**Radio-controlled rover for testing soft wheels**

**Who and why**
- Our research group is developing metal-mesh tyres filled with loose particles for planetary rovers. We need a small four-wheeled rover that shows how they pull, steer and cross stones on real ground.
- We build two a year for our own experiments.

**What it must carry**
- Four test tyres, each 203 mm in diameter and 112 mm wide, spreading to 140 mm at the ground and sagging by up to 20 mm. The mesh weighs 0.37 kg and the fill 1.5 kg.
- Each tyre has two flat edges, 79 mm apart, with twelve holes on a 92 mm circle. The fill must be changeable without dismantling more than the wheel.
- 1 kg of ballast on top.
- Our 7.4 V lithium pack: 138 x 45 x 24 mm, XT60 socket.

**Targets**
- Ready to run without ballast: under 15 kg.
- At any steering angle: within 950 x 550 mm.
- Clearance at rest on sagged tyres: 40 mm at the lowest point between the wheels, 80 mm midway between front and rear.
- One wheel on a 70 mm stone, the other three on the ground. The body is cushioned when the wheel drops off.
- Turns round inside a 2 m circle.
- 6 N m peak drive torque for each left-right pair of wheels.
- Climbs 20 degrees with ballast; reaches 1.5 m/s on the level.
- On a 10 degree side slope, the ballasted body leans less than 5 degrees on its suspension.
- One switch stops driving and steering. Lost radio signal brakes the wheels.

**Environment**
- Dry gravel and sand, dusty, no rain.

**Cost and making**
- Middle of the range: sound parts, no luxury.
- Our workshop prints, welds, mills, turns and does sheet work. Outside firms cast, mould, cut gears, laser cut, heat treat, anodise and make circuit boards.

The designer's answer:

## What the tyres ask of the vehicle

Four filled tyres weigh 4 x 1.87 = 7.5 kg. I budget 5 kg for the rest, so 12.5 kg, or 132 N with ballast: 33 N a wheel. As a hard case I put half the weight, 66 N, on one tyre while its partner hangs.

The fill is held outward once ω²r exceeds g. At 101.5 mm radius that is 94 rpm, so the rover must run well above and below this speed.

On a 20 degree slope the weight pulls back with 132 x sin 20° = 45 N, or 2.3 N m for each pair of wheels. Rolling resistance comes on top.

## Turning inside two metres

Steering only the front wheels by 30 degrees on a 570 mm wheelbase puts the rear axle's middle 570 / tan 30° = 987 mm from the turning centre. The circle is then at least 2.4 m across. Skid steering would turn tighter, but drags the tyres whose grip is being measured. So both axles steer, 30 degrees each way. The radius falls to 285 / tan 30° = 494 mm, and the outermost tyre corner sweeps about 1.6 m.

At full lock the tyres reach about 830 x 480 mm. A 700 mm wheelbase or a 400 mm track would break the size limits. The 320 mm track leaves the turned tyres little room beside the lower links: an estimated 3 mm at full roll, to be checked on the first build.

## Keeping four wheels down

A rigid frame with one rocking axle would keep four wheels on the ground, but would not cushion the drop. I use two beam axles, each on four links and two coil-over shocks. With each axle rolled 7.2 degrees, in opposite directions, one wheel stands 320 x sin 14.4° = 80 mm high.

The lower links are 7 mm 6061 bars, cranked 26 degrees at the knee. The first leg runs nearly level, and the belly sits 42 mm above the axle line. A crank can roll over between two ball ends, so the frame end is forked over a stainless eye that swings on a brass bush, with a pin for yaw.

The shocks stand at the knees. There, 23 mm of stroke gives an estimated 58 mm at the axle; a shock on the axle would need far more stroke. The price is force. The hard case rolls the axle with 66 x 0.16 = 10.6 N m; the upward push itself is nearly balanced by the weight of the axle and its two wheels. Across lower ball ends 114 mm apart that is 93 N, and the 2.5 to 1 lever makes it about 233 N at the shock, taken as 240 N. The spring gives only about 23 x 3 = 69 N over its stroke, so in this case the shock stands on its rubber bumper. Even square to the link, this bends the 19 mm deep knee with 14.5 N m, or 34 MPa, and little more beside the milled pockets. The weak spot is the M4 stud of the axle ball end: 93 N on a 16 mm lever bends it with 1.5 N m, so it must be tight against its shoulder. Loose, its 3.14 mm core would see about 490 MPa, so its steel and tightening torque must be settled before release, or a thicker stud chosen.

The upper links spread from the frame's middle and locate the axle sideways, which saves a cross rod. They are shallow in plan, so a side force puts about four times itself into each. With 66 N sideways and the drive reaction, a link carries about 320 N. A 7 mm rod 254.5 mm long buckles at about 1240 N.

The ballast has its own 3 mm plate, on four 55 mm posts over the tray; tied straight onto the electronics, it would press on the controllers and their leads. Two 20 mm straps, kept with the ballast, go through the plate's slots. The ballast's centre then lies about 134 mm above the axis on which the body leans, and that of the body's own 1.5 kg about 37 mm. Leaning 4.2 degrees on the 10 degree side slope, they tip the body with 9.81 x (1 x 0.134 + 1.5 x 0.037) x sin 14.2° = 0.46 N m. Four springs of 3 N/mm resist with 4 x 3 x (57 / 2.5)² = 6200 N mm, or 6.2 N m, per radian, which balances at those 4.2 degrees. Springs of 2.2 N/mm would let the body lean 6.7 degrees. The preload collars are set so that it stands level, with the pack on one side.

## A motor on each axle

One central motor would need propeller shafts that follow all this travel. Four wheel motors would double the drives. I put one sensored 540-size motor on each axle, so only leads cross the suspension.

The reduction is 5 x 4 x 3.33 = 66.7. In two stages, the last wheel would have about 98 teeth. At module 1 its radius of 50 mm leaves 31 mm below it on sagged tyres, before any case wall. Three stages keep the last wheel to 40 teeth.

At 5.3 mN m/A and 85% efficiency, 12 A gives 3.6 N m and 20 A gives 6 N m. The slope takes 2.3 N m, leaving 1.3 N m of the continuous rating for rolling. Tooth force on the last wheel is 6 / 0.020 = 300 N. Apart from the bought motor pinions, the gears are hobbed from 42CrMo4 and hardened.

The last wheel is a locked spool, without a differential. One wheel can therefore receive all 6 N m, and each half shaft is sized for it: its 6 mm hexagon, taken as a round of that size, sees 141 MPa in shear. The joint's ball, slit and cross-bored, has still to be worked out. A single cross-pin joint on each kingpin line lets the wheel steer. At 30 degrees it makes wheel speed ripple by about 15%, so traction runs should be straight.

## Steering without slack

A standard servo turns one knuckle through a drag link, and a tie rod turns the other. With a friction coefficient of 1, skidding both tyres takes 2 x 33 x 0.052 = 3.4 N m at the kingpins. The 22 and 38 mm arms reduce that to 2.0 N m at the servo, which is rated at 2.4 and stalls at 4.9.

At full lock the servo's lever shrinks to 10.5 mm, and stall puts 465 N into the rods. The 5.5 mm tie rod buckles at about 650 N, a margin of 1.4. The servo's end point is set at 30 degrees and the metal stop at 31, so normal driving does not press on the stop.

## Holding a bag of loose fill

Each mesh edge is clamped to a turned 6061 rim by a ring and twelve M2.5 screws. One edge is clamped, the fill poured, then the other closed. The rim sits on a 23 mm hexagon under one M16 x 1 nut.

## Making two a year

Moulds and casting patterns do not pay at this number. Round parts are turned, blocks milled and plates laser cut from 3 mm sheet. Most are 6061-T6; the wheel hubs are 7075-T6. Milled internal corners are rounded for the cutter. Motors, servos, controllers, bearings, ball ends and plugs are bought.

The gear case and cover are each bored with their dowel holes in one set-up, because two dowels align the bearing seats of both halves.

## Power, leads and the stop switch

The pack is tied to one side plate over a foam pad and feeds a fused board in the belly. Two motors at 20 A and two servos at 5 A make 50 A, within the 60 A plug. A red latching button on the other plate controls three MOSFETs, which cut both motors and both servos. Its 30 mm head is easier to hit than a small toggle, and a push opens its contact, so a broken lead stops the rover too. The receiver's failsafe commands braking.

Motor leads cross the frame spacers with slack for the axle's travel, and end in keyed plugs, whose sockets are tied to the motor cans.

## Assembly and service

The gear train is meshed outside and lowered into its case as one. Carriers, jointed shafts and knuckles follow, then the servo cage. The frame is built round its board and upper links. Lower links, axles and shocks are hung on it, then come wheels and electronics, and last the ballast plate, whose posts already stand on the tray. The motor's screws can be reached through plugged holes in the gear cover. A wheel comes off by one nut.

## Check against the brief

- **Tyres and fill change:** met; the rim is 79 mm wide with twelve holes on 92 mm, a wheel comes off and its outer ring opens. Room beside the lower links for a tyre that spreads is to be tested; if it rubs, the track must grow while the lower links stay where they are, for which the width leaves under 70 mm.
- **Mass under 15 kg:** met at the 12.5 kg budget. A sum of the detailed pieces comes nearer 13.5 kg, so the first one must be weighed. With ballast that is 142 N, which raises the loads above by 8%.
- **Size:** met, about 830 x 480 mm at full lock, within 950 x 550 mm.
- **Clearance:** met. The gear case leaves 101.5 - 20 - 32.2 = 49 mm, for 40 mm asked. Midway, the hanging arming plug is lowest, at 101.5 - 20 + 16 = 97.5 mm, or about 92 mm with ballast, for 80 mm asked.
- **Stone:** 80 mm against 70 mm, met by geometry. Cushioning and the lower ball ends' strength are to be tested.
- **Turning circle:** 1.6 m by geometry, to be tested. The wheels of an axle steer in parallel and share a locked spool, so they scrub.
- **Peak torque:** not shown. 20 A gives 6.0 N m per pair only if the gears reach the assumed 85%. It must be measured, and the reduction raised if it falls short.
- **20 degree climb:** not shown yet. At 142 N the slope takes 2.5 of the 3.6 N m rated; the tyres' rolling resistance must be measured to see if the rest suffices, and grip is to be tested.
- **Speed:** about 2 m/s unloaded; 1.5 m/s under load is to be tested.
- **Lean:** estimated at 4.2 degrees with 3 N/mm springs and the ballast on its plate, to be tested.
- **Pack:** met; the 138 x 45 x 24 mm pack and its XT60 plug are drawn in place.
- **Ballast:** met; it is strapped to its own plate, clear of the controllers and their leads.
- **Stop switch and lost signal:** missed on a slope. The button's power cut and the failsafe are provided for, to be tested, but with the power cut nothing brakes the wheels, so the rover may roll on a slope. Before release, each axle's drive needs a spring-applied brake that comes on when the power is cut. At the motor's shaft, 2.47 / 66.7 = 0.037 N m would hold the rover on 20 degrees. No shaft end is free for the brake, so its place has still to be worked out, and the model doesn't have it.
- **Dust:** to be tested. The bearings are bought with rubber seals on both sides; the steering joints and controllers are open.
- **Cost:** not costed; the bought parts and outside work have to be priced first.

design.py (build123d, millimetres) builds the pieces and their assembly, and ends with product, the parts list, where each made piece names the folder of its shop programs. Part 1 of 3:

FILE: design.py
"""Test rover on particle-filled chainmail tyres: two driven and steered beam axles, each on four links and two coil-over shocks."""

import functools
import itertools
import math

from build123d import *


# Vehicle. Frame sizes: x from the frame's middle, z from the axles' line at ride height. Axle sizes: x outward from the axle's line.
WHEELBASE = 570
TRACK = 320
TWIST = 7.2
STEER = -6
WHEEL_TURN = 16
SHOW_DROOP = 8.5

# Threads and plain holes
PITCH = {2.5: 0.45, 3: 0.5, 4: 0.7}
FINE_PITCH = 1
M3_CLEAR, M3_CLOSE, M4_CLEAR, M4_CLOSE = 3.4, 3.1, 4.5, 4.1
WASHERS = {"Nylon washer M3": (3.2, 7, 0.5), "Washer M4": (4.3, 9, 0.8), "Washer M16": (17, 30, 3)}  # bore, outside, thickness
CLINCH_SHANK = 5.4
LEAD_IN = 0.3
ROD_TAP = 8  # the usual depth of a blind M3 thread
SLIP = 0.03  # comes off a shaft that slides into its bore
PRESS, GROUND_PRESS = 0.04, 0.025  # goes onto a shaft that is pressed in: turned, and ground
SEAT = 0.012  # comes off a bearing's seat: M7. Journals are j5, a push fit, and are drawn at their nominal size
LAY_PRESS = 0.005  # the lay shafts have it the other way round: this goes onto their journals, k5, and the outer rings slide into H7 seats
END_PLAY = 0.2  # of a shaft between its two bearings

# Bearings: bore, outside, width, outside of the inner ring
BEARING_695 = (5, 13, 4, 7.6)
BEARING_688 = (8, 16, 5, 10.6)
BEARING_6800 = (10, 19, 5, 12.9)

# Wheel
TYRE_D = 203  # drawn round, as it is at speed; at rest the bag sags by 10 to 20 mm
TYRE_SIDE = [(60, 50), (72, 56), (90, 48), (99, 28)]  # radius and half width along the bulge
MESH_T = 1.5
MESH_COLUMNS, MESH_ROWS, MESH_SUNK = 96, 64, 0.5
FILL_R = 62  # the fill takes 78% of the bag, and is drawn thrown outward
RING_OD, RING_ID, RING_T = 102, 82, 4
RING_PCD, RING_SCREWS = 92, 12
RING_HOLE, RING_CBORE, RING_CBORE_DEPTH = 2.9, 5, 2.5
RIM_W, RIM_WALL, RIM_FLANGE = 79, 2, 6
FACE_Z, FACE_T = 11, 8
FACE_HOLES, FACE_PCD, FACE_HOLE_D, FACE_PHASE = 6, 60, 18, 30
HEX_AF, HEX_ROUND, HEX_L = 23, 25, 8
SOCKET_DEPTH, SOCKET_R = 5, 3.2
HUB_D, HUB_NOSE, HUB_NOSE_BORE = 16, 15, 10
HUB_PIN = (2.5, 22)  # the rim's socket keeps it in
RIM_CHAMFER = 0.5

# Steering knuckle and carrier, measured along the axle from the kingpin
KINGPIN_Y = TRACK / 2 - 52
LOCK, LOCK_STOP = 30, 31  # the servo's end point, and where the knuckle's arm meets the carrier's face
KNUCKLE_W, KNUCKLE_H, KNUCKLE_T, KNUCKLE_FLAT = 24, 31, 12, 12
KNUCKLE_NOSE_D, KNUCKLE_L, KNUCKLE_SEAT, KNUCKLE_MOUTH, KNUCKLE_LIP = 23, 34, 10, 19.4, 13.5
STEER_ARM, STEER_ARM_T, STEER_ARM_R = 38, 5, 4.5
CARRIER_BACK, CARRIER_FACE, CARRIER_W, CARRIER_H, CARRIER_GAP = -44, -15.1, 28, 41, KNUCKLE_H + 0.6
CARRIER_SOCKET, CARRIER_LIP, CARRIER_SCREW_Z, CARRIER_CBORE = 22, 16, -27, 6.5
EAR_AT, EAR_R, EAR_T = (-19, 12), 5, 8  # two holes, so that one carrier serves both sides
BUSH_D, BUSH_L, BUSH_FLANGE_D, BUSH_FLANGE_T = 5, 5.1, 8, 1  # the brass flanges take the thrust, before knuckle and jaw touch

# Half shafts and their joints, each sized for its axle's whole peak torque. Ball, barrel and cup are hardened, and packed with moly grease
SHAFT_D, SHAFT_HEX, SHAFT_HEX_L, HEX_LEAD_IN = 10, 6, 12, 0.8
JOINT_BALL, JOINT_NECK, JOINT_NECK_L, JOINT_CONE_L = 12.8, 7, 10, 14
SLIT_W, SLIT_DEPTH, JOINT_TIP = 3.5, 4.8, 5.6
BARREL_D, BARREL_L = 7, 10.6
CROSS_PIN, CROSS_PIN_HOLE, PIN_LEAD_IN = (3, 18), 3.05, 0.5
KEY_HOLE = 3  # in the cup: the barrel's set screw is tightened onto the pin through it
CUP_D, CUP_BORE, CUP_MOUTH, CUP_FLOOR, CUP_CHAMFER, CUP_FILLET = 18, 13, 4, 6.7, 1, 0.8
HUB_HEX_Z = TRACK / 2 + FACE_Z + SOCKET_DEPTH - HEX_L - KINGPIN_Y - KNUCKLE_L
HUB_PIN_Z = HUB_HEX_Z + HEX_L - SOCKET_DEPTH / 2
STUB_L = KNUCKLE_L + HUB_PIN_Z + 4

# Gears: module, pinion's teeth, wheel's teeth; 66.7 to 1 in all
STAGES = [(0.5, 12, 60), (0.8, 12, 48), (1, 12, 40)]
SHIFTS, BACKLASH = (0, 0.4, 0.4), 0.04  # onto each pinion and off its wheel; the stock pinion has none
TRAIN_ANGLE = 150
CENTRES = [module * (pinion + wheel) / 2 for module, pinion, wheel in STAGES]
MOTOR_AT, FIRST_AT, SECOND_AT = (tuple(Vector(sum(CENTRES[k:]), 0).rotate(Axis.Z, TRAIN_ANGLE))[:2] for k in range(3))
GEAR_SEAT = 7
MOTOR_PINION_Z, FIRST_WHEEL_Z, FIRST_PINION_Z = (-7.5, -1), (-7, 0), (0, 6.5)
PINION_HUB_D, PINION_HUB_Z, MOTOR_FLAT = 9, (-12, -7.5), 1.3
SECOND_WHEEL_Z, SECOND_PINION_Z, SPOOL_GEAR_Z = (0.5, 6.5), (-8.5, 0.5), (-8.5, -0.5)
SPOOL_HUB_D = 11.6

# Gear case, measured from its parting face
SPLIT_Y = 22
CASE_ROOM, COVER_ROOM, CASE_FLOOR, CASE_WALL = 9, 7, 6.5, 2.5
ROOM_R = (23, 17)
CASE_EARS = [(21, 18), (0, -28), (-78, 45), (-30, 44)]
CASE_DOWELS = [(-45, -1), (-12, 35)]
CAGE_LUGS = [(21, -24), (4.5, 33)]
CASE_EAR_R, CASE_FILLET = 4.2, 3.2
DOWEL_D, DOWEL_L, DOWEL_SLIP_D = 2, 8, 2.03  # pressed into the case; the cover slides on
DOWEL_POSITION = 0.02  # the zone of each dowel hole, cut in one set-up with the bearing seats
BEARING_RELIEF_D, BEARING_RELIEF = 10, 0.5
ACCESS_D = 6.5  # the motor's screws come out through the cover, so that the case stays shut
TUBE_D, TUBE_BORE, TUBE_FLANGE_D, TUBE_FLANGE_T, TUBE_PCD, TUBE_SPIGOT = 20, 14, 33, 3, 27, 1.5
TUBE_END = KINGPIN_Y + CARRIER_BACK + CARRIER_SOCKET
TUBE_ROOTS = {1: CASE_ROOM + CASE_FLOOR - SPLIT_Y, -1: SPLIT_Y + COVER_ROOM + CASE_FLOOR}
SHAFT_SHOULDERS = {1: CASE_ROOM + BEARING_6800[2] - SPLIT_Y + 0.5, -1: SPLIT_Y + COVER_ROOM + BEARING_6800[2] + 0.5}

# 540 motor: 36 mm can, 13 mm boss, two M3 holes 25 mm apart, 3.175 mm shaft
MOTOR_D, MOTOR_L, MOTOR_BOSS, MOTOR_HOLES, MOTOR_SHAFT, MOTOR_SHAFT_L = 36, 50, 13, 25, 3.175, 14.5
MOTOR_SCREWS = [tuple(Vector(*MOTOR_AT) + Vector(0, way * MOTOR_HOLES / 2).rotate(Axis.Z, TRAIN_ANGLE))[:2] for way in (1, -1)]
MOTOR_BELL_L, MOTOR_TAB_PITCH, MOTOR_TIE_BOLTS = 8, 7, (14, 3, 90)  # tie bolts: radius, count, first angle
SENSOR_SOCKET, SENSOR_Y = (12, 5, 4), -5

# Keyed plugs: width, thickness, the grip's length, the nose's length, the poles' pitch
MR30, XT60 = (13.5, 5.6, 7, 6, 3.5), (16, 8.2, 6, 8, 7.2)
PLUG_GRIP = 0.03
SOCKET_L, SOCKET_Z, SHROUD = 13, -19, 0.8  # the motor's socket lies along the can; SOCKET_Z is its mouth

# Cage round the servo
PLATE_T = 3
CAGE_W = 2 * SPLIT_Y
CAGE_OUTLINE = [(-1, 30), (3, 65), (53, 65), (70.5, 47), (70.5, -17), (20, -31), (13, -24.5), (24, -15), (52, -13), (52, 19), (28, 23), (14, 27)]
CAGE_SPACERS = [(9, 59), (48, 59), (63, 43)]
SPACER_D, POST_D, POST_L = 7, 8, 10
GRILLE_X, GRILLE_Z = (62, 69), (-15, 37)
GRILLE_SCREWS = [(65.5, 32.5), (65.5, -10)]
GRILLE_SLOTS, GRILLE_PITCH, GRILLE_SLOT_W, GRILLE_SLOT_Z = 6, 6, 3, (-4, 21)
GRILLE_GROOVE_Z, GRILLE_GROOVE = -7, (2, 0.6)

# Standard servo: 40 x 20 mm case, holes on 48 x 10 mm, 25-tooth spline
SERVO_L, SERVO_W, SERVO_H, SERVO_TABS_L, SERVO_TAB_T, SERVO_HOLES = 40, 20, 36, 54, 2.5, (48, 10)
SERVO_X, SERVO_Y, SERVO_Z, SERVO_SEAT_Z, SERVO_OUT_X = 33, 6, 18, 27.5, 23
SPLINE_D, HORN_L, HORN_T = 5.9, 22, 5
SERVO_POST_X, SERVO_POST_H = (0.5, 12.5), 10

# Ball ends: ball, neck, foot, length across the feet, eye, eye's width, shank, reach to the shoulder, stud and bolt, stud's length
LINK_END = (10, 5.2, 7.5, 14, 14, 3.6, 7, 16, 4, 8)  # tilts 37 degrees
ROD_END = (5.8, 4, 5, 8, 9, 2.6, 5.5, 11, 3, 5)  # tilts 20 degrees
ROD_D = 5.5
ROD_Z = STEER_ARM_T / 2 + ROD_END[3] / 2
TIE_ROD_L = 2 * KINGPIN_Y
DRAG_LINK_L = math.hypot(SERVO_OUT_X + HORN_L - STEER_ARM, KINGPIN_Y - SERVO_Y)

# Frame
FRAME_W, FRAME_SPACER_TAP = 66, 11.5
LOWER_PIVOT, UPPER_PIVOT, SHOCK_PIVOT = (32, 52), (62, 112), (85, 133)
SIDE_OUTLINE = [(42, 42), (49, 62), (50, 84), (71, 92), (73, 118), (96, 126), (93, 142), (50, 138)]  # one half
SIDE_WINDOWS = [[(0, 60), (0, 84), (18, 84), (10, 60)], [(17, 60), (25, 84), (44, 84), (42, 60)], [(16, 94), (16, 116), (52, 116), (52, 94)]]
SIDE_SLOT = (64, 131, 22, 7)
TIE_X, TIE_W, TIE_T, TIE_HEAD = 10, 3.6, 1.1, (6, 5)
TIE_TAILS = ((34, -120), (56, 105))  # length and angle of the tail that stands up, and of the one that hangs
TIE_LOW, TIE_HIGH = SIDE_WINDOWS[0][1][1], SIDE_OUTLINE[-1][1]
SKID_L, SKID_Z, SKID_FLOOR = 76, (42, 57), 2.5
SKID_SCREW, SKID_PIVOT_TAP = (0, 46.5), 11.5
DRAINS, DRAIN_D = (44, 28), 4
SWITCH_AT, SWITCH_BUSH, SWITCH_DEPTH, SWITCH_HEAD = (0, 105), 16, 26, (30, 20)  # the stop button, on the far side plate; its nut lies inside
TRAY_L, TRAY_Z, TRAY_SCREW_X, TRAY_FLOOR = 136, (120, 127), 34, 2.5
TRAY_WINDOWS, TRAY_WINDOW_L = {"Edge strip": (-43, 7), "Wide edge strip": (9, 14)}, 36  # place and width; an XT60 plug passes the wide one
TRAY_NOTCH = (34, 3)  # a way for the ties
BALLAST_PLATE, BALLAST_POSTS, BALLAST_POST_L = (100, 66), (90, 56), 55  # the posts stand on the tray's rim, and lift the plate over the leads
BALLAST_SLOTS, BALLAST_SLOT = (44, 56), (22, 4)  # for two straps
STRIP_T, STRIP_LIP = 0.8, 1.3  # edging in the tray's windows

# Links
LINK_POST, SHOCK_POST, POST_COLLAR = (16, 8, 13, M4_CLOSE), (12, 6, 14, M3_CLOSE), 3  # foot, top, length, bore
LOWER_Y = 48
UPPER_Y = LINK_END[3] / 2
SHOCK_Y = FRAME_W / 2 + PLATE_T + SHOCK_POST[2] + ROD_END[3] / 2
LOWER_AXLE = (EAR_AT[0], KINGPIN_Y + CARRIER_BACK - LINK_END[3] / 2, -EAR_AT[1])
UPPER_AXLE = (22, CAGE_W / 2 + PLATE_T + LINK_POST[2] + LINK_END[3] / 2, 54)
LEG_1, LEG_2, CRANK = 124, 125, 26
LINK_T, LINK_END_W, LINK_KNEE_W = 7, 12, 19
LUG_AT, LUG_R = (129, 12), 5.5
LINK_POCKET_DEPTH = 2
LINK_POCKETS = ((62, 116, 13), (18, 76, 9))  # from, to and width: along the first leg from the frame, along the second from the knee
LINK_TIP = (LEG_1 + LEG_2 * math.cos(math.radians(CRANK)), -LEG_2 * math.sin(math.radians(CRANK)))
UPPER_L, UPPER_D, PIVOT_D = 254.5, 7, 9

# The lower link's eye swings on a bush, and the link on a pin across the eye's tang: the crank cannot roll over, and the shock carries no bending
EYE_D, EYE_BORE, EYE_W, EYE_TANG, EYE_PLAY = 13, 7, 8, 15, 0.1
LINK_PIN, LINK_PIN_X, LINK_PIN_SEAT, LINK_PIN_HOLE = (3, 16), 11, 2.98, 3.05  # pressed into the link, running in the eye
FORK_START, FORK_FLOOR = 7, 19
PIVOT_FLANGE_D, PIVOT_FLANGE_L = 12, LOWER_Y - (EYE_W + EYE_PLAY) / 2 - FRAME_W / 2 - PLATE_T
PIVOT_BUSH_L = PIVOT_FLANGE_L + EYE_W + EYE_PLAY

# Shock absorber, measured down from its upper ball. It holds 500 cSt silicone oil, and 1 ml of air for the shaft's volume
STROKE, BUMPER = 23, 1.5  # an O-ring on the shaft cushions each end of the stroke
CAP_TOP, CAP_BOTTOM, CAP_D, CAP_SOCKET, CAP_THREAD, CAP_ENGAGED = -ROD_END[7], -30, 20, 10, 8, 6
RESERVOIR_X, RESERVOIR_D, RESERVOIR_TOP, RESERVOIR_END = 24, 15, -2, -55
RESERVOIR_BOSS, RESERVOIR_BAND, SEAM_W, SEAM_DEPTH = (8, 2.5), 5, 0.8, 0.4  # the end cap is one with the reservoir
RESERVOIR_THREAD, RESERVOIR_BORE, RESERVOIR_GAP = 12, 7, 0.3  # its nose bottoms before its shoulder
BRIDGE_W, BRIDGE_BOTTOM, PASSAGE_Z, PASSAGE_X, PASSAGE_D = 11, -22, -15.5, 4.2, 2.5
BODY_D, BODY_BORE, BODY_FLOOR, BODY_END, BODY_THREAD_END = 16, 11, -54.5, -62.5, -52
SEAL_GAP, SEAL_ROOM = 0.8, 1.2  # face seals: a 1 mm cord clears the thread's crests, and is squeezed by a fifth on the socket's floor
GLAND_D, GLAND_L, SEAL_D, SEAL_L = 8, 4, 6.5, 2
SHOCK_SHAFT_D, PISTON_T, PISTON_HOLE_D, PISTON_HOLE_R = 4, 3, 1.2, 3.9
SHOCK_STUD, SHOCK_STUD_RELIEF, RESERVOIR_RELIEF, RELIEF_W = 6.5, 2.3, 10.6, 2  # threads end in reliefs
SEAL_LEAD_L, SEAL_LEAD_ANGLE, SEAL_LEAD_R = 1.1, 15, 2  # the shaft's lead-in for its O-ring, to ISO 3601-2
SEAL_LEAD_D = SHOCK_SHAFT_D - 2 * SEAL_LEAD_L * math.tan(math.radians(SEAL_LEAD_ANGLE))
SHOCK_SHAFT_L = BODY_FLOOR - BODY_END + STROKE + 2 * BUMPER
COLLAR_D, COLLAR_T, COLLAR_Z = 23, 6, -43
SPRING_OD, SPRING_WIRE, SPRING_COILS, SPRING_FREE = 20, 1.8, 5, 48.5  # 3 N/mm: with its ballast the frame leans under 5 degrees on a 10 degree side slope
FOOT_L, SEAT_D, SEAT_T, SEAT_PILOT, SEAT_NECK = 23, 21, 2, 4, 7  # FOOT_L: from the lower ball to the top of the spring's seat
SHOCK_LONGEST = FOOT_L + SHOCK_SHAFT_L - BUMPER - BODY_FLOOR

# Electrics
BATTERY = (138, 24, 45)
BATTERY_Z, BATTERY_SEAMS, PAD = 109, 118, (112, 4, 42)
BATTERY_SOCKET_Z, BALANCE_SOCKET, BALANCE_Z = -12, (6, 4, 10), 10  # in its end
CONTROLLER, CONTROLLER_X, FIN_H = (36, 28, 26), {"A": 20, "B": 38}, 7
TERMINAL_X, TERMINAL_PITCH, TERMINAL_D, TERMINAL_H = 13.5, 5, 3.5, 5
RECEIVER, RECEIVER_X, HEADER_Y, HEADER_PITCH = (20, 36, 14), -58, 10, 2.54
PHASE_D, PHASE_PITCH, LEAD_TIE_W, LEAD_TIE_Y, LEAD_TIE_LEAN = 2.6, 3, 2.5, 6, 30
CAPACITOR, ARMING_PLUG, TAG = (12.5, 16), (14, 8, 22), (22, 20)
BOARD, BOARD_HOLES, BOARD_SEAT = (54, 56, 1.6), (46, 48), 49
BOARD_Z = BOARD_SEAT + WASHERS["Nylon washer M3"][2]
BOARD_PADS = {  # plus and minus, or the pole over which a lead of several cores ends
    "battery": ((0, -21), (0, -13.8)),
    "A": ((-20, 3), (-20, 8)),
    "B": ((20, 3), (20, 8)),
    "servo A": ((-8.5, 19),),
    "servo B": ((8.5, 19),),
    "pulses": ((-5, 9.5),),
    "switch": ((-6, 3.5), (-4, 3.5)),
}

# The stone's outline at four shares of its height
STONE_AT = (320, -174)
STONE = {
    0: [(-64, -63), (-5, -61), (56, -52), (50, -18), (23, 26), (-8, 55), (-70, 40), (-78, -12)],
    0.3: [(-78, -46), (-5, -62), (70, -56), (59, -13), (32, 30), (-3, 64), (-72, 45), (-80, -2)],
    0.8: [(-71, -32), (-11, -49), (63, -55), (65, -22), (44, 29), (9, 74), (-62, 50), (-73, 6)],
    1: [(-62, -28), (-13, -44), (55, -51), (63, -28), (43, 27), (11, 68), (-55, 44), (-65, 3)],
}

UP = (Align.CENTER, Align.CENTER, Align.MIN)
DOWN = (Align.CENTER, Align.CENTER, Align.MAX)


# Features that many pieces share


def turned(*points):
    """Revolves an outline of (radius, z) about Z."""
    with BuildSketch(Plane.XZ) as outline:
        Polygon(*points, align=None)
    revolve(outline.sketch, Axis.Z)


def step(d, z0, z1, mode=Mode.ADD):
    """A diameter between two heights."""
    with Locations((0, 0, min(z0, z1))):
        Cylinder(d / 2, abs(z1 - z0), align=UP, mode=mode)


def hole(d, depth, lead=LEAD_IN):
    """A hole down from each location, with a lead-in chamfer."""
    Cylinder(d / 2, depth, align=DOWN, mode=Mode.SUBTRACT)
    if lead:
        Cone(d / 2, d / 2 + lead, lead, align=DOWN, mode=Mode.SUBTRACT)


def tapped(d, depth, blind=True):
    """A tapped hole down from each location; under a blind one the core drill goes two pitches on."""
    hole(d, depth, 0.2)
    if blind:
        Cylinder((d - PITCH[d]) / 2, depth + 2 * PITCH[d], align=DOWN, mode=Mode.SUBTRACT)


def facing(origin, way):
    return Plane(origin, z_dir=way).location


def circle_at(part, d, z):
    """The round edges of one diameter at one height."""
    return [e for e in part.edges().filter_by(GeomType.CIRCLE) if abs(e.radius - d / 2) < 1e-4 and abs(e.arc_center.Z - z) < 1e-4]


def tip_d(module, teeth, shift):
    return module * (teeth + 2 + 2 * shift)


def involute_teeth(module, teeth, shift):
    """A 20 degree spur gear's outline, with a tooth on +X."""
    pressure = math.radians(20)
    base, tip = module * teeth / 2 * math.cos(pressure), tip_d(module, teeth, shift) / 2
    root = tip - 2.25 * module
    half = (math.pi / 2 + 2 * shift * math.tan(pressure) - BACKLASH / module) / teeth + math.tan(pressure) - pressure
    start = max(base, root)

    def flank(r, tooth, way):
        roll = math.acos(min(base / r, 1))
        angle = 2 * math.pi * tooth / teeth + way * (half - math.tan(roll) + roll)
        return Vector(r * math.cos(angle), r * math.sin(angle))

    edges = []
    for k in range(teeth):
        for way in (-1, 1):
            edges.append(Edge.make_three_point_arc(*(flank(r, k, way) for r in (start, (start + tip) / 2, tip))))
            if root < base:
                edges.append(Edge.make_line(flank(root, k, way), flank(base, k, way)))
        edges += [Edge.make_line(flank(tip, k, -1), flank(tip, k, 1)), Edge.make_line(flank(root, k, 1), flank(root, k + 1, -1))]
    return Face(Wire(edges))


def teeth(stage, wheel, span):
    """The pinion or the wheel of a stage, between two heights."""
    module, *counts = STAGES[stage]
    extrude(Pos(0, 0, span[0]) * involute_teeth(module, counts[wheel], -SHIFTS[stage] if wheel else SHIFTS[stage]), span[1] - span[0], dir=(0, 0, 1))


# Wheel


def make_rim():
    half, bore = RIM_W / 2, RING_ID / 2
    with BuildPart() as rim:
        step(RING_OD, -half, half)
        with BuildSketch(Plane.XZ):
            with Locations((bore + RIM_WALL, 0)):
                Rectangle(RING_OD, RIM_W - 2 * RIM_FLANGE, align=(Align.MIN, Align.CENTER))
        revolve(axis=Axis.Z, mode=Mode.SUBTRACT)
        step(RING_ID, FACE_Z + FACE_T, half, Mode.SUBTRACT)
        step(RING_ID, -half, FACE_Z, Mode.SUBTRACT)
        chamfer([edge for d in (RING_OD, RING_ID) for z in (half, -half) for edge in circle_at(rim, d, z)], RIM_CHAMFER)
        with Locations((0, 0, FACE_Z + FACE_T)):
            hole(HUB_D + 0.2, FACE_T)
            with PolarLocations(FACE_PCD / 2, FACE_HOLES, FACE_PHASE):
                hole(FACE_HOLE_D, FACE_T, 0.5)
        with BuildSketch(Plane.XY.offset(FACE_Z)) as socket:
            RegularPolygon(HEX_AF / 2 + 0.05, 6, major_radius=False)
            fillet(socket.vertices(), SOCKET_R)
        extrude(amount=SOCKET_DEPTH, mode=Mode.SUBTRACT)
        with Locations(Pos(0, 0, half), Rot(180, 0, 0) * Pos(0, 0, half)):
            with PolarLocations(RING_PCD / 2, RING_SCREWS):
                tapped(2.5, RIM_FLANGE, blind=False)
    return rim.part


def make_bead_ring():
    with BuildPart() as ring:
        with BuildSketch():
            Circle(RING_OD / 2)
            Circle(RING_ID / 2, mode=Mode.SUBTRACT)
        extrude(amount=RING_T)
        chamfer(ring.edges().group_by(Axis.Z)[-1], 0.5)
        with Locations((0, 0, RING_T)):
            with PolarLocations(RING_PCD / 2, RING_SCREWS):
                CounterBoreHole(RING_HOLE / 2, RING_CBORE / 2, RING_CBORE_DEPTH)
    return ring.part


@functools.cache
def tyre_line(inset=0):
    """The bag's section from ring to ring, as (radius, width)."""
    side = [(RING_OD / 2 + 0.5, RIM_W / 2 + MESH_T), *TYRE_SIDE]
    crown = Edge.make_spline([Vector(r, w) for r, w in [*side, (TYRE_D / 2, 0), *((r, -w) for r, w in reversed(side))]])
    return Edge.make_spline([crown @ (k / 20) + (crown % (k / 20)).rotate(Axis.Z, -90) * inset for k in range(21)]) if inset else crown


def mesh_point(column, row):
    """A corner of the mesh's net, counted in half columns. Every other one is the eye of a ring, and lies sunk."""
    at, along = tyre_line() @ (row / MESH_ROWS), tyre_line() % (row / MESH_ROWS)
    if (column + row) % 2 and 0 < row < MESH_ROWS:
        at += along.rotate(Axis.Z, -90) * MESH_SUNK * at.X / (TYRE_D / 2)
    return Vector(at.X, 0, at.Y).rotate(Axis.Z, 180 * column / MESH_COLUMNS)


def make_tyre_bag():
    """A revolved skin with two beads, whose outer face gives way to the mesh's net: one column of facets, patterned round the wheel."""
    outer, inner = tyre_line(), tyre_line(MESH_T)
    bead, seat = RING_ID / 2 + 1, RIM_W / 2
    with BuildPart() as bag:
        with BuildSketch(Plane.XZ):
            with BuildLine():
                add([outer, inner])
                for end, side in ((0, 1), (1, -1)):
                    Polyline(outer @ end, (bead, side * (seat + MESH_T)), (bead, side * seat), (RING_OD / 2 + 0.5, side * seat), inner @ end)
            make_face()
        revolve(axis=Axis.Z)
        with PolarLocations(RING_PCD / 2, RING_SCREWS):
            Hole(RING_HOLE / 2, RIM_W)
    crown, beads = bag.faces().sort_by(SortBy.AREA)[-1], bag.faces().filter_by(Plane.XY).sort_by(Axis.Z, reverse=True)[::3]
    facets = []
    for column, row in itertools.product((0, 1), range(MESH_ROWS)):
        corners = [mesh_point(column + a, row + b) for a, b in ((0, 0), (1, 0), (1, 1), (0, 1), (0, 0))][(column + row) % 2 :]
        facets += [Face(Wire.make_polygon([corners[0], corners[k], corners[2]])) for k in (1, 3)]
    strip = Shell(facets)
    net = [facet for place in PolarLocations(0, MESH_COLUMNS) for facet in strip.moved(place).faces()]
    edged = [Face(Wire.make_polygon([mesh_point(k, row) for k in range(2 * MESH_COLUMNS)]), face.inner_wires()) for row, face in zip((0, MESH_ROWS), beads)]
    return Solid(Shell(net + edged + [face for face in bag.faces() if face not in (crown, *beads)]))


def make_fill():
    inner = tyre_line(MESH_T + 0.1)
    with BuildPart() as fill:
        with BuildSketch(Plane.XZ):
            with BuildLine():
                add(inner)
                Line(inner @ 0, inner @ 1)
            make_face()
            Rectangle(2 * FILL_R, TYRE_D, mode=Mode.SUBTRACT)
        revolve(axis=Axis.Z)
    return fill.part


def make_wheel_hub():
    top = HUB_HEX_Z + HEX_L + HUB_NOSE
    with BuildPart() as hub:
        step(HEX_ROUND, HUB_HEX_Z, HUB_HEX_Z + HEX_L)
        chamfer(circle_at(hub, HEX_ROUND, HUB_HEX_Z + HEX_L), 0.8)
        with BuildSketch():
            RegularPolygon(HEX_AF / 2, 6, major_radius=False)
        extrude(amount=top, mode=Mode.INTERSECT)
        turned((0, 0), (BEARING_688[3] / 2, 0), (BEARING_688[3] / 2, 0.5), (HUB_D / 2, 3), (HUB_D / 2, top - 0.7), (HUB_D / 2 - 0.7, top), (0, top))
        with Locations((0, 0, top)):
            hole(HUB_NOSE_BORE, HUB_NOSE - 2, 0.5)
        with Locations(Rot(180, 0, 0)):
            hole(BEARING_688[0], top)
        with Locations(facing((0, HEX_AF / 2, HUB_PIN_Z), (0, 1, 0))):
            hole(HUB_PIN[0], HEX_AF)
    return hub.part


# Steering ends of the axle


def knuckle_outline():
    w, h, flat = KNUCKLE_W / 2, KNUCKLE_H / 2, KNUCKLE_FLAT / 2
    with BuildSketch() as side:
        upper = [(STEER_ARM + STEER_ARM_R + 0.5, STEER_ARM_T / 2), (w, STEER_ARM_T / 2), (w, h - 6), (flat, h), (-flat, h), (-w, h - 6)]
        Polygon(*upper, *((x, -y) for x, y in reversed(upper)), align=None)
        fillet([v for v in side.vertices() if v.X == w and abs(v.Y) < STEER_ARM_T], CASE_FILLET)
    return side.sketch


def make_knuckle():
    w, h, half = KNUCKLE_W / 2, KNUCKLE_H / 2, KNUCKLE_T / 2
    with BuildPart() as knuckle:
        extrude(knuckle_outline(), half, both=True)
        with BuildSketch(Plane.XZ):
            with BuildLine():
                Polyline((STEER_ARM, STEER_ARM_R), (w + 4, half), (-w - 1, half), (-w - 1, -half), (w + 4, -half), (STEER_ARM, -STEER_ARM_R))
                ThreePointArc((STEER_ARM, -STEER_ARM_R), (STEER_ARM + STEER_ARM_R, 0), (STEER_ARM, STEER_ARM_R))
            make_face()
        extrude(amount=KNUCKLE_H, both=True, mode=Mode.INTERSECT)
        step(KNUCKLE_NOSE_D, half, KNUCKLE_L)
        with Locations((0, 0, KNUCKLE_L)):
            hole(BEARING_688[1] - SEAT, BEARING_688[2])
            hole(KNUCKLE_LIP, KNUCKLE_L, 0)
        with Locations(facing((0, 0, -half), (0, 0, -1))):
            hole(KNUCKLE_MOUTH, half + KNUCKLE_SEAT)
        with Locations(facing((0, 0, KNUCKLE_SEAT), (0, 0, -1))):
            hole(BEARING_688[1] - SEAT, BEARING_688[2])
        with Locations(*(facing((0, way * h, 0), (0, way, 0)) for way in (1, -1))):
            tapped(3, h, blind=False)
        with Locations(facing((STEER_ARM, STEER_ARM_T / 2, 0), (0, 1, 0))):
            hole(M3_CLOSE, STEER_ARM_T, 0.2)
    return knuckle.part


def make_carrier():
    w, h, flat = CARRIER_W / 2, CARRIER_H / 2, KNUCKLE_FLAT / 2
    with BuildPart() as carrier:
        with BuildSketch(Plane.XY.offset(CARRIER_BACK)):
            upper = [(w, 9), (flat, h), (-flat, h), (-w, 9)]
            Polygon(*upper, *((x, -y) for x, y in reversed(upper)), align=None)
        extrude(amount=CARRIER_FACE - CARRIER_BACK)
        with BuildSketch(Plane.XY.offset(CARRIER_BACK)) as ear:
            tip, reach = EAR_AT[0] - EAR_R, EAR_AT[1] + EAR_R
            Polygon((-flat, h), (tip, reach), (tip, -reach), (-flat, -h), align=None)
            fillet(ear.vertices().group_by(Axis.X)[0], EAR_R)
        extrude(amount=EAR_T)
        with BuildSketch(Plane.XZ.offset(CARRIER_GAP / 2), Plane.XZ.offset(-h)):
            Circle(flat)
            Rectangle(2 * flat, -CARRIER_FACE, align=(Align.CENTER, Align.MAX))
        extrude(amount=h - CARRIER_GAP / 2)
        with Locations(facing((0, 0, CARRIER_BACK), (0, 0, -1))):
            hole(TUBE_D, CARRIER_SOCKET, 0.5)
            hole(BEARING_6800[1] - SEAT, CARRIER_SOCKET + BEARING_6800[2], 0)
            hole(CARRIER_LIP, CARRIER_FACE - CARRIER_BACK, 0)
        with Locations(*(facing((EAR_AT[0], way * EAR_AT[1], CARRIER_BACK), (0, 0, -1)) for way in (1, -1))):
            hole(M4_CLOSE, EAR_T)
        with Locations(*(facing((0, way * h, 0), (0, way, 0)) for way in (1, -1))):
            hole(BUSH_D, h)
        with Locations(*(facing((0, way * h, CARRIER_SCREW_Z), (0, way, 0)) for way in (1, -1))):
            hole(6, CARRIER_CBORE, 0)
            hole(M3_CLOSE, h, 0)
    return carrier.part


def make_kingpin_bush():
    with BuildPart() as bush:
        step(BUSH_D - 0.05, 0, BUSH_L)
        step(BUSH_FLANGE_D, BUSH_L, BUSH_L + BUSH_FLANGE_T)
        chamfer(circle_at(bush, BUSH_D - 0.05, 0), 0.2)
        Hole(M3_CLOSE / 2)
    return bush.part


def make_stub_axle():
    bore, _, _, shoulder = BEARING_688
    with BuildPart() as stub:
        step(CUP_D, -CUP_MOUTH, KNUCKLE_SEAT - 0.8)
        step(shoulder, 0, KNUCKLE_SEAT - END_PLAY)
        step(bore, 0, KNUCKLE_L)
        step(bore - SLIP, 0, STUB_L)
        chamfer(circle_at(stub, bore - SLIP, STUB_L), 0.5)
        with Locations(facing((0, 0, -CUP_MOUTH), (0, 0, -1))):
            hole(CUP_BORE, CUP_MOUTH + CUP_FLOOR, CUP_CHAMFER)
        fillet(circle_at(stub, CUP_BORE, CUP_FLOOR), CUP_FILLET)
        for d, outside, z in ((CROSS_PIN_HOLE, CUP_D, 0), (HUB_PIN[0], bore, KNUCKLE_L + HUB_PIN_Z)):
            with Locations(facing((0, outside / 2, z), (0, 1, 0))):
                hole(d, outside, PIN_LEAD_IN)
        with Locations(facing((CUP_D / 2, 0, 0), (1, 0, 0))):
            hole(KEY_HOLE, CUP_D / 2, 0)
    return stub.part


def half_shaft(side):
    shoulder = SHAFT_SHOULDERS[side] - KINGPIN_Y
    with BuildPart() as shaft:
        with BuildSketch(Plane.XY.offset(shoulder)):
            RegularPolygon((SHAFT_HEX - 0.05) / 2, 6, major_radius=False)
        extrude(amount=-SHAFT_HEX_L)
        end = shoulder - SHAFT_HEX_L
        with BuildSketch(Plane.XZ):
            Polygon((SHAFT_HEX / 2 - 0.5, end), (SHAFT_D / 2, end), (SHAFT_D / 2, end + (SHAFT_D - SHAFT_HEX) / 2 + 0.5), align=None)
        revolve(axis=Axis.Z, mode=Mode.SUBTRACT)
        turned((0, shoulder), (SHAFT_D / 2 - 0.5, shoulder), (SHAFT_D / 2, shoulder + 0.5), (SHAFT_D / 2, -JOINT_CONE_L), (JOINT_NECK / 2, -JOINT_NECK_L), (JOINT_NECK / 2, 0), (0, 0))
        Sphere(JOINT_BALL / 2)
        fillet(circle_at(shaft, JOINT_NECK, -math.sqrt(JOINT_BALL**2 - JOINT_NECK**2) / 2), 3)
        split(bisect_by=Plane.XY.offset(JOINT_TIP), keep=Keep.BOTTOM)
        with Locations((0, 0, -SLIT_DEPTH)):
            Box(SLIT_W, CUP_BORE, CUP_BORE, align=UP, mode=Mode.SUBTRACT)
        with Locations(facing((0, 0, 0), (1, 0, 0))):
            Hole(BARREL_D / 2, CUP_BORE)
    return shaft.part


def make_long_half_shaft():
    return half_shaft(1)


def make_short_half_shaft():
    return half_shaft(-1)


def make_joint_barrel():
    with BuildPart() as barrel:
        Cylinder((BARREL_D - 0.05) / 2, BARREL_L)
        chamfer(barrel.edges().filter_by(GeomType.CIRCLE), LEAD_IN)
        with Locations(facing((0, BARREL_D / 2, 0), (0, 1, 0))):
            hole(CROSS_PIN_HOLE, BARREL_D, PIN_LEAD_IN)
        with Locations((0, 0, BARREL_L / 2)):
            tapped(3, BARREL_L / 2, blind=False)
    return barrel.part


def axle_tube(side):
    length = TUBE_END - TUBE_ROOTS[side]
    with BuildPart() as tube:
        step(BEARING_6800[1] - SEAT - SLIP, -TUBE_SPIGOT, 0)
        step(TUBE_FLANGE_D, 0, TUBE_FLANGE_T)
        step(TUBE_D - SLIP, 0, length)
        chamfer(circle_at(tube, TUBE_D - SLIP, length) + circle_at(tube, BEARING_6800[1] - SEAT - SLIP, -TUBE_SPIGOT), LEAD_IN)
        Hole(TUBE_BORE / 2)
        with PolarLocations(TUBE_PCD / 2, 4, 45):
            Hole(M3_CLEAR / 2)
        with Locations(facing((0, 0, length - CARRIER_SOCKET + CARRIER_SCREW_Z - CARRIER_BACK), (0, 1, 0))):
            Hole(3 / 2)
    return tube.part


def make_long_tube():
    return axle_tube(1)


def make_short_tube():
    return axle_tube(-1)


# Gear case and gears


def case_outline(wall, ears=()):
    """Two circles, round the spool and round the motor, joined by their tangents; with ears for screws."""
    lean = math.degrees(math.acos((ROOM_R[0] - ROOM_R[1]) / sum(CENTRES)))
    middle = Edge.make_line((0, 0), MOTOR_AT)
    with BuildSketch() as outline:
        corners = []
        for at, r, ways in (((0, 0), ROOM_R[0] + wall, (-1, 1)), (MOTOR_AT, ROOM_R[1] + wall, (1, -1))):
            corners += [Vector(*at) + Vector(r, 0).rotate(Axis.Z, TRAIN_ANGLE + way * lean) for way in ways]
            with Locations(at):
                Circle(r)
        add(Face(Wire.make_polygon(corners[::-1])))
        for at in ears:
            inward = middle.closest_points(Vertex(*at, 0))[0] - Vector(*at)
            SlotCenterPoint(Vector(*at) + inward.normalized() * 5, at, 2 * CASE_EAR_R)
        if ears:
            offset(amount=CASE_FILLET)
            offset(amount=-CASE_FILLET)  # leaves a fillet at the root of each ear
    return outline.sketch


def case_half(way, room, ears, dowel_hole, end_play=0):
    """What case and cover share: the room, the bearing seats, the tube's screws and the dowels. way: the side of the parting face."""
    extrude(case_outline(CASE_WALL, ears), room + CASE_FLOOR, dir=(0, 0, way))
    extrude(case_outline(0), room, dir=(0, 0, way), mode=Mode.SUBTRACT)
    with Locations(*(facing((*at, way * room), (0, 0, -way)) for at in (FIRST_AT, SECOND_AT))):
        hole(BEARING_695[1], BEARING_695[2] + end_play)
        hole(BEARING_RELIEF_D, BEARING_695[2] + end_play + BEARING_RELIEF, 0)
    with Locations(facing((0, 0, way * room), (0, 0, -way))):
        hole(BEARING_6800[1] - SEAT, CASE_FLOOR)
        with PolarLocations(TUBE_PCD / 2, 4, 45):
            tapped(3, CASE_FLOOR, blind=False)
    with Locations(*(facing((*at, 0), (0, 0, -way)) for at in CASE_DOWELS)):
        hole(dowel_hole, DOWEL_L / 2 + 1.5, 0.2)


def make_gear_case():
    with BuildPart() as case:
        case_half(-1, CASE_ROOM, CASE_EARS + CASE_DOWELS + CAGE_LUGS, DOWEL_D)
        with Locations(*CASE_EARS):
            tapped(3, ROD_TAP)
        with Locations(*CAGE_LUGS):
            hole(M3_CLEAR, CASE_ROOM + CASE_FLOOR, 0)
        with Locations((*MOTOR_AT, -CASE_ROOM)):
            hole(MOTOR_BOSS, CASE_FLOOR)
        with Locations(*((*at, -CASE_ROOM) for at in MOTOR_SCREWS)):
            hole(M3_CLEAR, CASE_FLOOR, 0)
    return case.part


def make_gear_cover():
    with BuildPart() as cover:
        case_half(1, COVER_ROOM, CASE_EARS + CASE_DOWELS, DOWEL_SLIP_D, END_PLAY)
        with Locations(*CASE_EARS):
            Hole(M3_CLEAR / 2)
        with Locations(*MOTOR_SCREWS):
            Hole(ACCESS_D / 2)
    return cover.part


def pressed_gear(stage, wheel, span, bore):
    with BuildPart() as gear:
        teeth(stage, wheel, span)
        with Locations((0, 0, span[1])):
            hole(bore, span[1] - span[0], 0.2)
        with Locations(facing((0, 0, span[0]), (0, 0, -1))):
            hole(bore, 1, 0.2)
    return gear.part


def make_motor_pinion():
    """A stock pinion; its set screw bears on the flat of the motor's shaft."""
    with BuildPart() as pinion:
        teeth(0, 0, MOTOR_PINION_Z)
        step(PINION_HUB_D, *PINION_HUB_Z)
        Hole((MOTOR_SHAFT + SLIP) / 2)
        with Locations(facing((PINION_HUB_D / 2, 0, sum(PINION_HUB_Z) / 2), (1, 0, 0))):
            hole(3, PINION_HUB_D / 2, 0)
    return pinion.part


def make_first_wheel():
    return pressed_gear(0, 1, FIRST_WHEEL_Z, GEAR_SEAT)


def make_second_wheel():
    return pressed_gear(1, 1, SECOND_WHEEL_Z, GEAR_SEAT)


def pinion_shaft(stage, span):
    bore, _, width, _ = BEARING_695
    with BuildPart() as shaft:
        step(bore + LAY_PRESS, -CASE_ROOM - width, COVER_ROOM + width)
        chamfer(shaft.edges().filter_by(GeomType.CIRCLE), LEAD_IN)
        step(GEAR_SEAT + GROUND_PRESS, -CASE_ROOM, COVER_ROOM)
        teeth(stage, 0, span)
    return shaft.part


def make_first_shaft():
    return pinion_shaft(1, FIRST_PINION_Z)


def make_second_shaft():
    return pinion_shaft(2, SECOND_PINION_Z)


def make_spool():
    bore, _, width, _ = BEARING_6800
    with BuildPart() as spool:
        step(bore, -CASE_ROOM - width, COVER_ROOM + width)
        chamfer(spool.edges().filter_by(GeomType.CIRCLE), LEAD_IN)
        step(SPOOL_HUB_D, -CASE_ROOM, COVER_ROOM - END_PLAY)
        teeth(2, 1, SPOOL_GEAR_Z)
        with BuildSketch():
            RegularPolygon(SHAFT_HEX / 2, 6, major_radius=False)
        extrude(amount=CASE_ROOM + width, both=True, mode=Mode.SUBTRACT)
        with Locations((0, 0, COVER_ROOM + width), facing((0, 0, -CASE_ROOM - width), (0, 0, -1))):
            Cone(SHAFT_HEX / 2 - HEX_LEAD_IN, SHAFT_HEX / 2 + HEX_LEAD_IN, 2 * HEX_LEAD_IN, align=DOWN, mode=Mode.SUBTRACT)
    return spool.part


# Cage

CAGE_HOLES = CAGE_SPACERS + CAGE_LUGS + GRILLE_SCREWS


def make_cage_plate():
    with BuildPart() as plate:
        with BuildSketch() as outline:
            Polygon(*reversed(CAGE_OUTLINE), align=None)
            fillet(outline.vertices(), 3)
            with Locations(*CAGE_HOLES):
                Circle(M3_CLEAR / 2, mode=Mode.SUBTRACT)
            with Locations(UPPER_AXLE[::2]):
                Circle(CLINCH_SHANK / 2, mode=Mode.SUBTRACT)
        extrude(amount=PLATE_T)
    return plate.part


def make_grille():
    """Built as it stands on the axle. Its ledge carries the servo's outer tab."""
    (back, front), (low, high), ledge = GRILLE_X, GRILLE_Z, SERVO_X + SERVO_L / 2 + 0.5
    with BuildPart() as grille:
        with BuildSketch(Plane.XZ):
            Polygon((back, low), (front, low), (front, high), (ledge, high), (ledge, SERVO_SEAT_Z), (back, SERVO_SEAT_Z), align=None)
        extrude(amount=CAGE_W / 2, both=True)
        with BuildSketch(Plane.YZ.offset(back)):
            with Locations((0, sum(GRILLE_SLOT_Z) / 2)):
                with GridLocations(GRILLE_PITCH, 0, GRILLE_SLOTS, 1):
                    SlotOverall(GRILLE_SLOT_Z[1] - GRILLE_SLOT_Z[0], GRILLE_SLOT_W, rotation=90)
        extrude(amount=front - back, mode=Mode.SUBTRACT)
        with Locations((front, 0, GRILLE_GROOVE_Z)):
            Box(2 * GRILLE_GROOVE[1], CAGE_W, GRILLE_GROOVE[0], mode=Mode.SUBTRACT)
        with Locations(*(facing((x, way * CAGE_W / 2, z), (0, way, 0)) for x, z in GRILLE_SCREWS for way in (1, -1))):
            tapped(3, ROD_TAP)
        with Locations(*(facing((x, y, SERVO_SEAT_Z), (0, 0, -1)) for x, y in servo_holes(1))):
            tapped(3, high - SERVO_SEAT_Z, blind=False)
    return grille.part


def servo_holes(end):
    return [(SERVO_X + end * SERVO_HOLES[0] / 2, SERVO_Y + way * SERVO_HOLES[1] / 2) for way in (1, -1)]


def make_servo_post():
    """Built as it stands on the axle, between the gear case and the cage plate"""
    (x, z), ends = CAGE_LUGS[1], (TUBE_ROOTS[1], CAGE_W / 2)
    with BuildPart() as post:
        with Locations((SERVO_POST_X[0], ends[0], SERVO_SEAT_Z)):
            Box(SERVO_POST_X[1] - SERVO_POST_X[0], ends[1] - ends[0], SERVO_POST_H, align=Align.MIN)
        with Locations(facing((x, ends[0], z), (0, -1, 0)), facing((x, ends[1], z), (0, 1, 0))):
            tapped(3, ROD_TAP)
        with Locations(*(facing((*at, SERVO_SEAT_Z), (0, 0, -1)) for at in servo_holes(-1))):
            tapped(3, SERVO_POST_H, blind=False)
    return post.part


def tapped_rod(d, length, thread=3, depth=ROD_TAP):
    """A round bar from z = 0, chamfered and tapped at both ends; without a depth, right through."""
    with BuildPart() as rod:
        step(d, 0, length)
        chamfer(rod.edges().filter_by(GeomType.CIRCLE), LEAD_IN)
        with Locations((0, 0, length), Rot(180, 0, 0)):
            tapped(thread, depth or length, blind=bool(depth))
    return rod.part


def sleeve(d, length, bore=M3_CLOSE):
    with BuildPart() as part:
        step(d, 0, length)
        chamfer(part.edges().filter_by(GeomType.CIRCLE), LEAD_IN)
        Hole(bore / 2)
    return part.part


def cone_post(foot, top, length, bore):
    """Stands a ball off its plate, on a wide foot."""
    with BuildPart() as post:
        turned((0, 0), (foot / 2, 0), (foot / 2, POST_COLLAR), (top / 2, length), (0, length))
        with Locations((0, 0, length)):
            hole(bore, length, 0.2)
    return post.part


def make_cage_spacer():
    return tapped_rod(SPACER_D, CAGE_W)


def make_lug_spacer():
    return tapped_rod(SPACER_D, CAGE_W / 2 - TUBE_ROOTS[1])


def make_post():
    return sleeve(POST_D, POST_L)


def make_link_post():
    return cone_post(*LINK_POST)


def make_shock_post():
    return cone_post(*SHOCK_POST)


def make_tie_rod():
    return tapped_rod(ROD_D, TIE_ROD_L - 2 * ROD_END[7], 3, ROD_END[9] + 1)


def make_drag_link():
    return tapped_rod(ROD_D, DRAG_LINK_L - 2 * ROD_END[7], 3, ROD_END[9] + 1)


# Links and shock absorber


def make_upper_link():
    return tapped_rod(UPPER_D, UPPER_L - 2 * LINK_END[7], 4, LINK_END[9] + 1.5)


SECOND_LEG = Pos(LEG_1, 0) * Rot(0, 0, -CRANK)


def make_lower_link():
    """From the fork at the frame along +X to the knee, then down to the ball on the axle. The origin is the eye's middle."""
    reach, end, knee, fork = LINK_END[7], LINK_END_W / 2, LINK_KNEE_W / 2, LINK_PIN[1] / 2
    tip = [tuple((SECOND_LEG * Pos(LEG_2 - reach, way * end)).position)[:2] for way in (-1, 1)]
    mitre = knee * math.tan(math.radians(CRANK / 2))
    with BuildPart() as link:
        with BuildSketch() as outline:
            Polygon((FORK_START, -fork), (FORK_FLOOR, -fork), (LEG_1 - mitre, -knee), *tip, (LEG_1 + mitre, knee), (FORK_FLOOR, fork), (FORK_START, fork), align=None)
            fillet([v for v in outline.vertices() if abs(v.Y + knee) < 1e-6 or abs(v.X - FORK_FLOOR) < 1e-6], 40)
            with Locations(LUG_AT):
                Circle(LUG_R)
            fillet([v for v in outline.vertices() if abs(math.dist((v.X, v.Y), LUG_AT) - LUG_R) < 1e-4 and v.Y < LUG_AT[1] - 0.1], 6)
            RectangleRounded(2 * FORK_FLOOR, EYE_W + EYE_PLAY, CASE_FILLET, mode=Mode.SUBTRACT)
            fillet(outline.vertices().group_by(Axis.X)[0], 1)
        extrude(amount=LINK_T / 2, both=True)
        with BuildSketch(Plane.XY.offset(LINK_T / 2 - LINK_POCKET_DEPTH), Plane.XY.offset(-LINK_T / 2)):
            for leg, (start, stop, width) in zip((Location(), SECOND_LEG), LINK_POCKETS):
                with Locations(leg * Pos((start + stop) / 2, 0)):
                    SlotOverall(stop - start, width)
        extrude(amount=LINK_POCKET_DEPTH, mode=Mode.SUBTRACT)
        with Locations((*LUG_AT, LINK_T / 2)):
            hole(M3_CLOSE, LINK_T, 0.2)
        with Locations(facing((LINK_PIN_X, fork, 0), (0, 1, 0))):
            hole(LINK_PIN_SEAT, 2 * fork)
        with Locations(SECOND_LEG * facing((LEG_2 - reach, 0, 0), (1, 0, 0))):
            tapped(4, LINK_END[9] + 1.5)
    return link.part


def make_pivot_eye():
    with BuildPart() as eye:
        with BuildSketch() as outline:
            Circle(EYE_D / 2)
            Rectangle(EYE_TANG, EYE_W, align=(Align.MIN, Align.CENTER))
            fillet([v for v in outline.vertices() if 0 < v.X < EYE_D / 2], CASE_FILLET)
            fillet(outline.vertices().group_by(Axis.X)[-1], 1)
        extrude(amount=EYE_W / 2, both=True)
        with Locations((0, 0, EYE_W / 2), facing((0, 0, -EYE_W / 2), (0, 0, -1))):
            hole(EYE_BORE, EYE_W, 0.2)
        with Locations(facing((LINK_PIN_X, EYE_W / 2, 0), (0, 1, 0))):
            hole(LINK_PIN_HOLE, EYE_W)
    return eye.part


def make_pivot_bush():
    """The screw clamps it to the frame, and the eye turns between its flange and a washer."""
    with BuildPart() as bush:
        step(PIVOT_FLANGE_D, 0, PIVOT_FLANGE_L)
        step(EYE_BORE - 0.05, PIVOT_FLANGE_L, PIVOT_BUSH_L)
        chamfer(circle_at(bush, EYE_BORE - 0.05, PIVOT_BUSH_L), LEAD_IN)
        Hole(M4_CLOSE / 2)
    return bush.part


CAP_FLOOR = CAP_BOTTOM + CAP_SOCKET

def make_shock_cap():
    with BuildPart() as cap:
        with BuildSketch(Plane.XY.offset(BRIDGE_BOTTOM)) as bridge:
            Circle(CAP_D / 2)
            with Locations((RESERVOIR_X, 0)):
                Circle(RESERVOIR_D / 2)
            Rectangle(RESERVOIR_X, BRIDGE_W, align=(Align.MIN, Align.CENTER))
            fillet([v for v in bridge.vertices() if abs(abs(v.Y) - BRIDGE_W / 2) < 1e-6], CASE_FILLET)
        extrude(amount=CAP_TOP - BRIDGE_BOTTOM)
        step(CAP_D, CAP_BOTTOM, BRIDGE_BOTTOM)
        with Locations((RESERVOIR_X, 0)):
            step(RESERVOIR_D, CAP_BOTTOM, RESERVOIR_TOP)
            step(RESERVOIR_BOSS[0], RESERVOIR_TOP, RESERVOIR_TOP + RESERVOIR_BOSS[1])
        chamfer(circle_at(cap, RESERVOIR_D, RESERVOIR_TOP), 1)
        for x, thread in ((0, BODY_D), (RESERVOIR_X, RESERVOIR_THREAD)):
            with Locations(facing((x, 0, CAP_BOTTOM), (0, 0, -1))):
                hole(thread, CAP_THREAD, 0)
                hole(thread - FINE_PITCH, CAP_SOCKET, 0)
        with Locations((0, 0, CAP_TOP)):
            tapped(3, ROD_END[9] + 0.75)
        with Locations(*(facing((x, 0, CAP_FLOOR), (0, 0, -1)) for x in (PASSAGE_X, RESERVOIR_X))):
            hole(PASSAGE_D, PASSAGE_Z - CAP_FLOOR + 1, 0)
        with Locations(facing((RESERVOIR_X + RESERVOIR_D / 2, 0, PASSAGE_Z), (1, 0, 0))):
            hole(PASSAGE_D, RESERVOIR_X + RESERVOIR_D / 2 - PASSAGE_X, 0)
            hole(3, 4, 0)
    return cap.part


def nose(thread):
    """The end that screws into one of the cap's sockets: a thread, a land, and a spigot that centres the O-ring and bottoms on the floor."""
    core = thread - FINE_PITCH
    turned((0, CAP_BOTTOM), (thread / 2, CAP_BOTTOM), (thread / 2, CAP_BOTTOM + CAP_ENGAGED - 0.7), (core / 2 - 0.2, CAP_BOTTOM + CAP_ENGAGED), (core / 2 - 0.2, CAP_FLOOR - SEAL_GAP), (0, CAP_FLOOR - SEAL_GAP))
    step(core - 2 * SEAL_ROOM, CAP_FLOOR - SEAL_GAP, CAP_FLOOR)


def make_shock_body():
    with BuildPart() as body:
        nose(BODY_D)
        step(BODY_D, BODY_END, CAP_BOTTOM)
        chamfer(circle_at(body, BODY_D, BODY_END), 0.6)
        with Locations((0, 0, CAP_FLOOR)):
            hole(BODY_BORE, CAP_FLOOR - BODY_FLOOR)
        with Locations(facing((0, 0, BODY_END), (0, 0, -1))):
            hole(GLAND_D, GLAND_L)
            hole(SEAL_D, GLAND_L + SEAL_L, 0)
        Hole((SHOCK_SHAFT_D + 0.2) / 2, -BODY_END)
    return body.part


def make_reservoir():
    shoulder = CAP_BOTTOM - RESERVOIR_GAP
    with BuildPart() as reservoir:
        nose(RESERVOIR_THREAD)
        step(RESERVOIR_RELIEF, shoulder, CAP_BOTTOM)
        step(RESERVOIR_D, RESERVOIR_END, shoulder)
        chamfer(circle_at(reservoir, RESERVOIR_D, RESERVOIR_END), 1)
        with BuildSketch(Plane.XZ):
            with Locations((RESERVOIR_RELIEF / 2, shoulder)):
                Rectangle(RELIEF_W, RELIEF_W, align=Align.MIN)
            with Locations((RESERVOIR_D / 2 - SEAM_DEPTH, RESERVOIR_END + RESERVOIR_BAND)):
                Rectangle(SEAM_W, SEAM_W, align=Align.MIN)
        revolve(axis=Axis.Z, mode=Mode.SUBTRACT)
        with Locations((0, 0, CAP_FLOOR)):
            hole(RESERVOIR_BORE, CAP_FLOOR - RESERVOIR_END - 4)
    return reservoir.part


def make_gland():
    with BuildPart() as gland:
        step(GLAND_D + PRESS, 0, GLAND_L)
        chamfer(circle_at(gland, GLAND_D + PRESS, GLAND_L), LEAD_IN)
        Hole((SHOCK_SHAFT_D + 0.05) / 2)
    return gland.part


def make_preload_collar():
    with BuildPart() as collar:
        step(COLLAR_D, 0, COLLAR_T)
        chamfer(collar.edges().filter_by(GeomType.CIRCLE), 0.5)
        Hole(BODY_D / 2)
        with Locations(facing((-COLLAR_D / 2, 0, COLLAR_T / 2), (-1, 0, 0))):
            hole(3, COLLAR_D / 2, 0)  # a set screw keeps the preload
    return collar.part


def make_shock_shaft():
    """From the spring's seat up to the piston's underside, with a thread at each end."""
    top = SHOCK_SHAFT_L + PISTON_T + 3.5
    with BuildPart() as shaft:
        step(3, -SHOCK_STUD, -RELIEF_W)
        step(SHOCK_STUD_RELIEF, -RELIEF_W, 0)
        turned((0, 0), (SEAL_LEAD_D / 2, 0), (SHOCK_SHAFT_D / 2, SEAL_LEAD_L), (SHOCK_SHAFT_D / 2, SHOCK_SHAFT_L), (0, SHOCK_SHAFT_L))
        fillet(circle_at(shaft, SHOCK_SHAFT_D, SEAL_LEAD_L), SEAL_LEAD_R)
        step(2.5, SHOCK_SHAFT_L, top)
        chamfer(circle_at(shaft, 3, -SHOCK_STUD) + circle_at(shaft, 2.5, top), LEAD_IN)
    return shaft.part


def make_piston():
    with BuildPart() as piston:
        step(BODY_BORE - 0.1, 0, PISTON_T)
        chamfer(circle_at(piston, BODY_BORE - 0.1, 0), LEAD_IN)
        Hole(2.6 / 2)
        with PolarLocations(PISTON_HOLE_R, 2):
            Hole(PISTON_HOLE_D / 2)
    return piston.part


SEAT_Z = FOOT_L - SEAT_PILOT


def make_spring_seat():
    """The shaft screws into its top and the lower ball end into its neck; its origin is that ball."""
    neck = ROD_END[7]
    with BuildPart() as seat:
        turned((0, neck), (SEAT_NECK / 2, neck), (SEAT_D / 2, SEAT_Z - SEAT_T), (SEAT_D / 2, SEAT_Z), (0, SEAT_Z))
        step(SPRING_OD - 2 * SPRING_WIRE - 0.6, SEAT_Z, FOOT_L)
        with Locations(facing((0, 0, neck), (0, 0, -1))):
            tapped(3, FOOT_L - neck, blind=False)  # the top stays flat up to the thread, for the shaft's shoulder
    return seat.part


def spring(shock_length):
    with BuildPart() as coil:
        step(SPRING_OD, 0, shock_length - SEAT_Z + COLLAR_Z)
        Hole(SPRING_OD / 2 - SPRING_WIRE)
    return coil.part


def make_compressed_spring():
    return spring(min(shock_lengths()))


def make_extended_spring():
    return spring(max(shock_lengths()))


# Frame


def both_ends(*points):
    return [(way * x, z) for x, z in points for way in (1, -1)]


SIDE_HOLES = {M3_CLEAR: both_ends(SHOCK_PIVOT, (TRAY_SCREW_X, sum(TRAY_Z) / 2)) + [SKID_SCREW], M4_CLEAR: both_ends(LOWER_PIVOT, UPPER_PIVOT), SWITCH_BUSH + 0.2: [SWITCH_AT]}


def make_side_plate():
    with BuildPart() as plate:
        with BuildSketch() as outline:
            Polygon(*SIDE_OUTLINE, *((-x, z) for x, z in reversed(SIDE_OUTLINE)), align=None)
            fillet(outline.vertices(), 7)
        extrude(amount=PLATE_T)
        with BuildSketch() as windows:
            for window in SIDE_WINDOWS:
                Polygon(*reversed(window), align=None)
                Polygon(*((-x, z) for x, z in window), align=None)
            fillet(windows.vertices(), 3)
            with Locations(*both_ends(SIDE_SLOT[:2])):
                SlotOverall(*SIDE_SLOT[2:])
            for d, places in SIDE_HOLES.items():
                with Locations(*places):
                    Circle(d / 2)
        extrude(amount=PLATE_T, mode=Mode.SUBTRACT)
    return plate.part
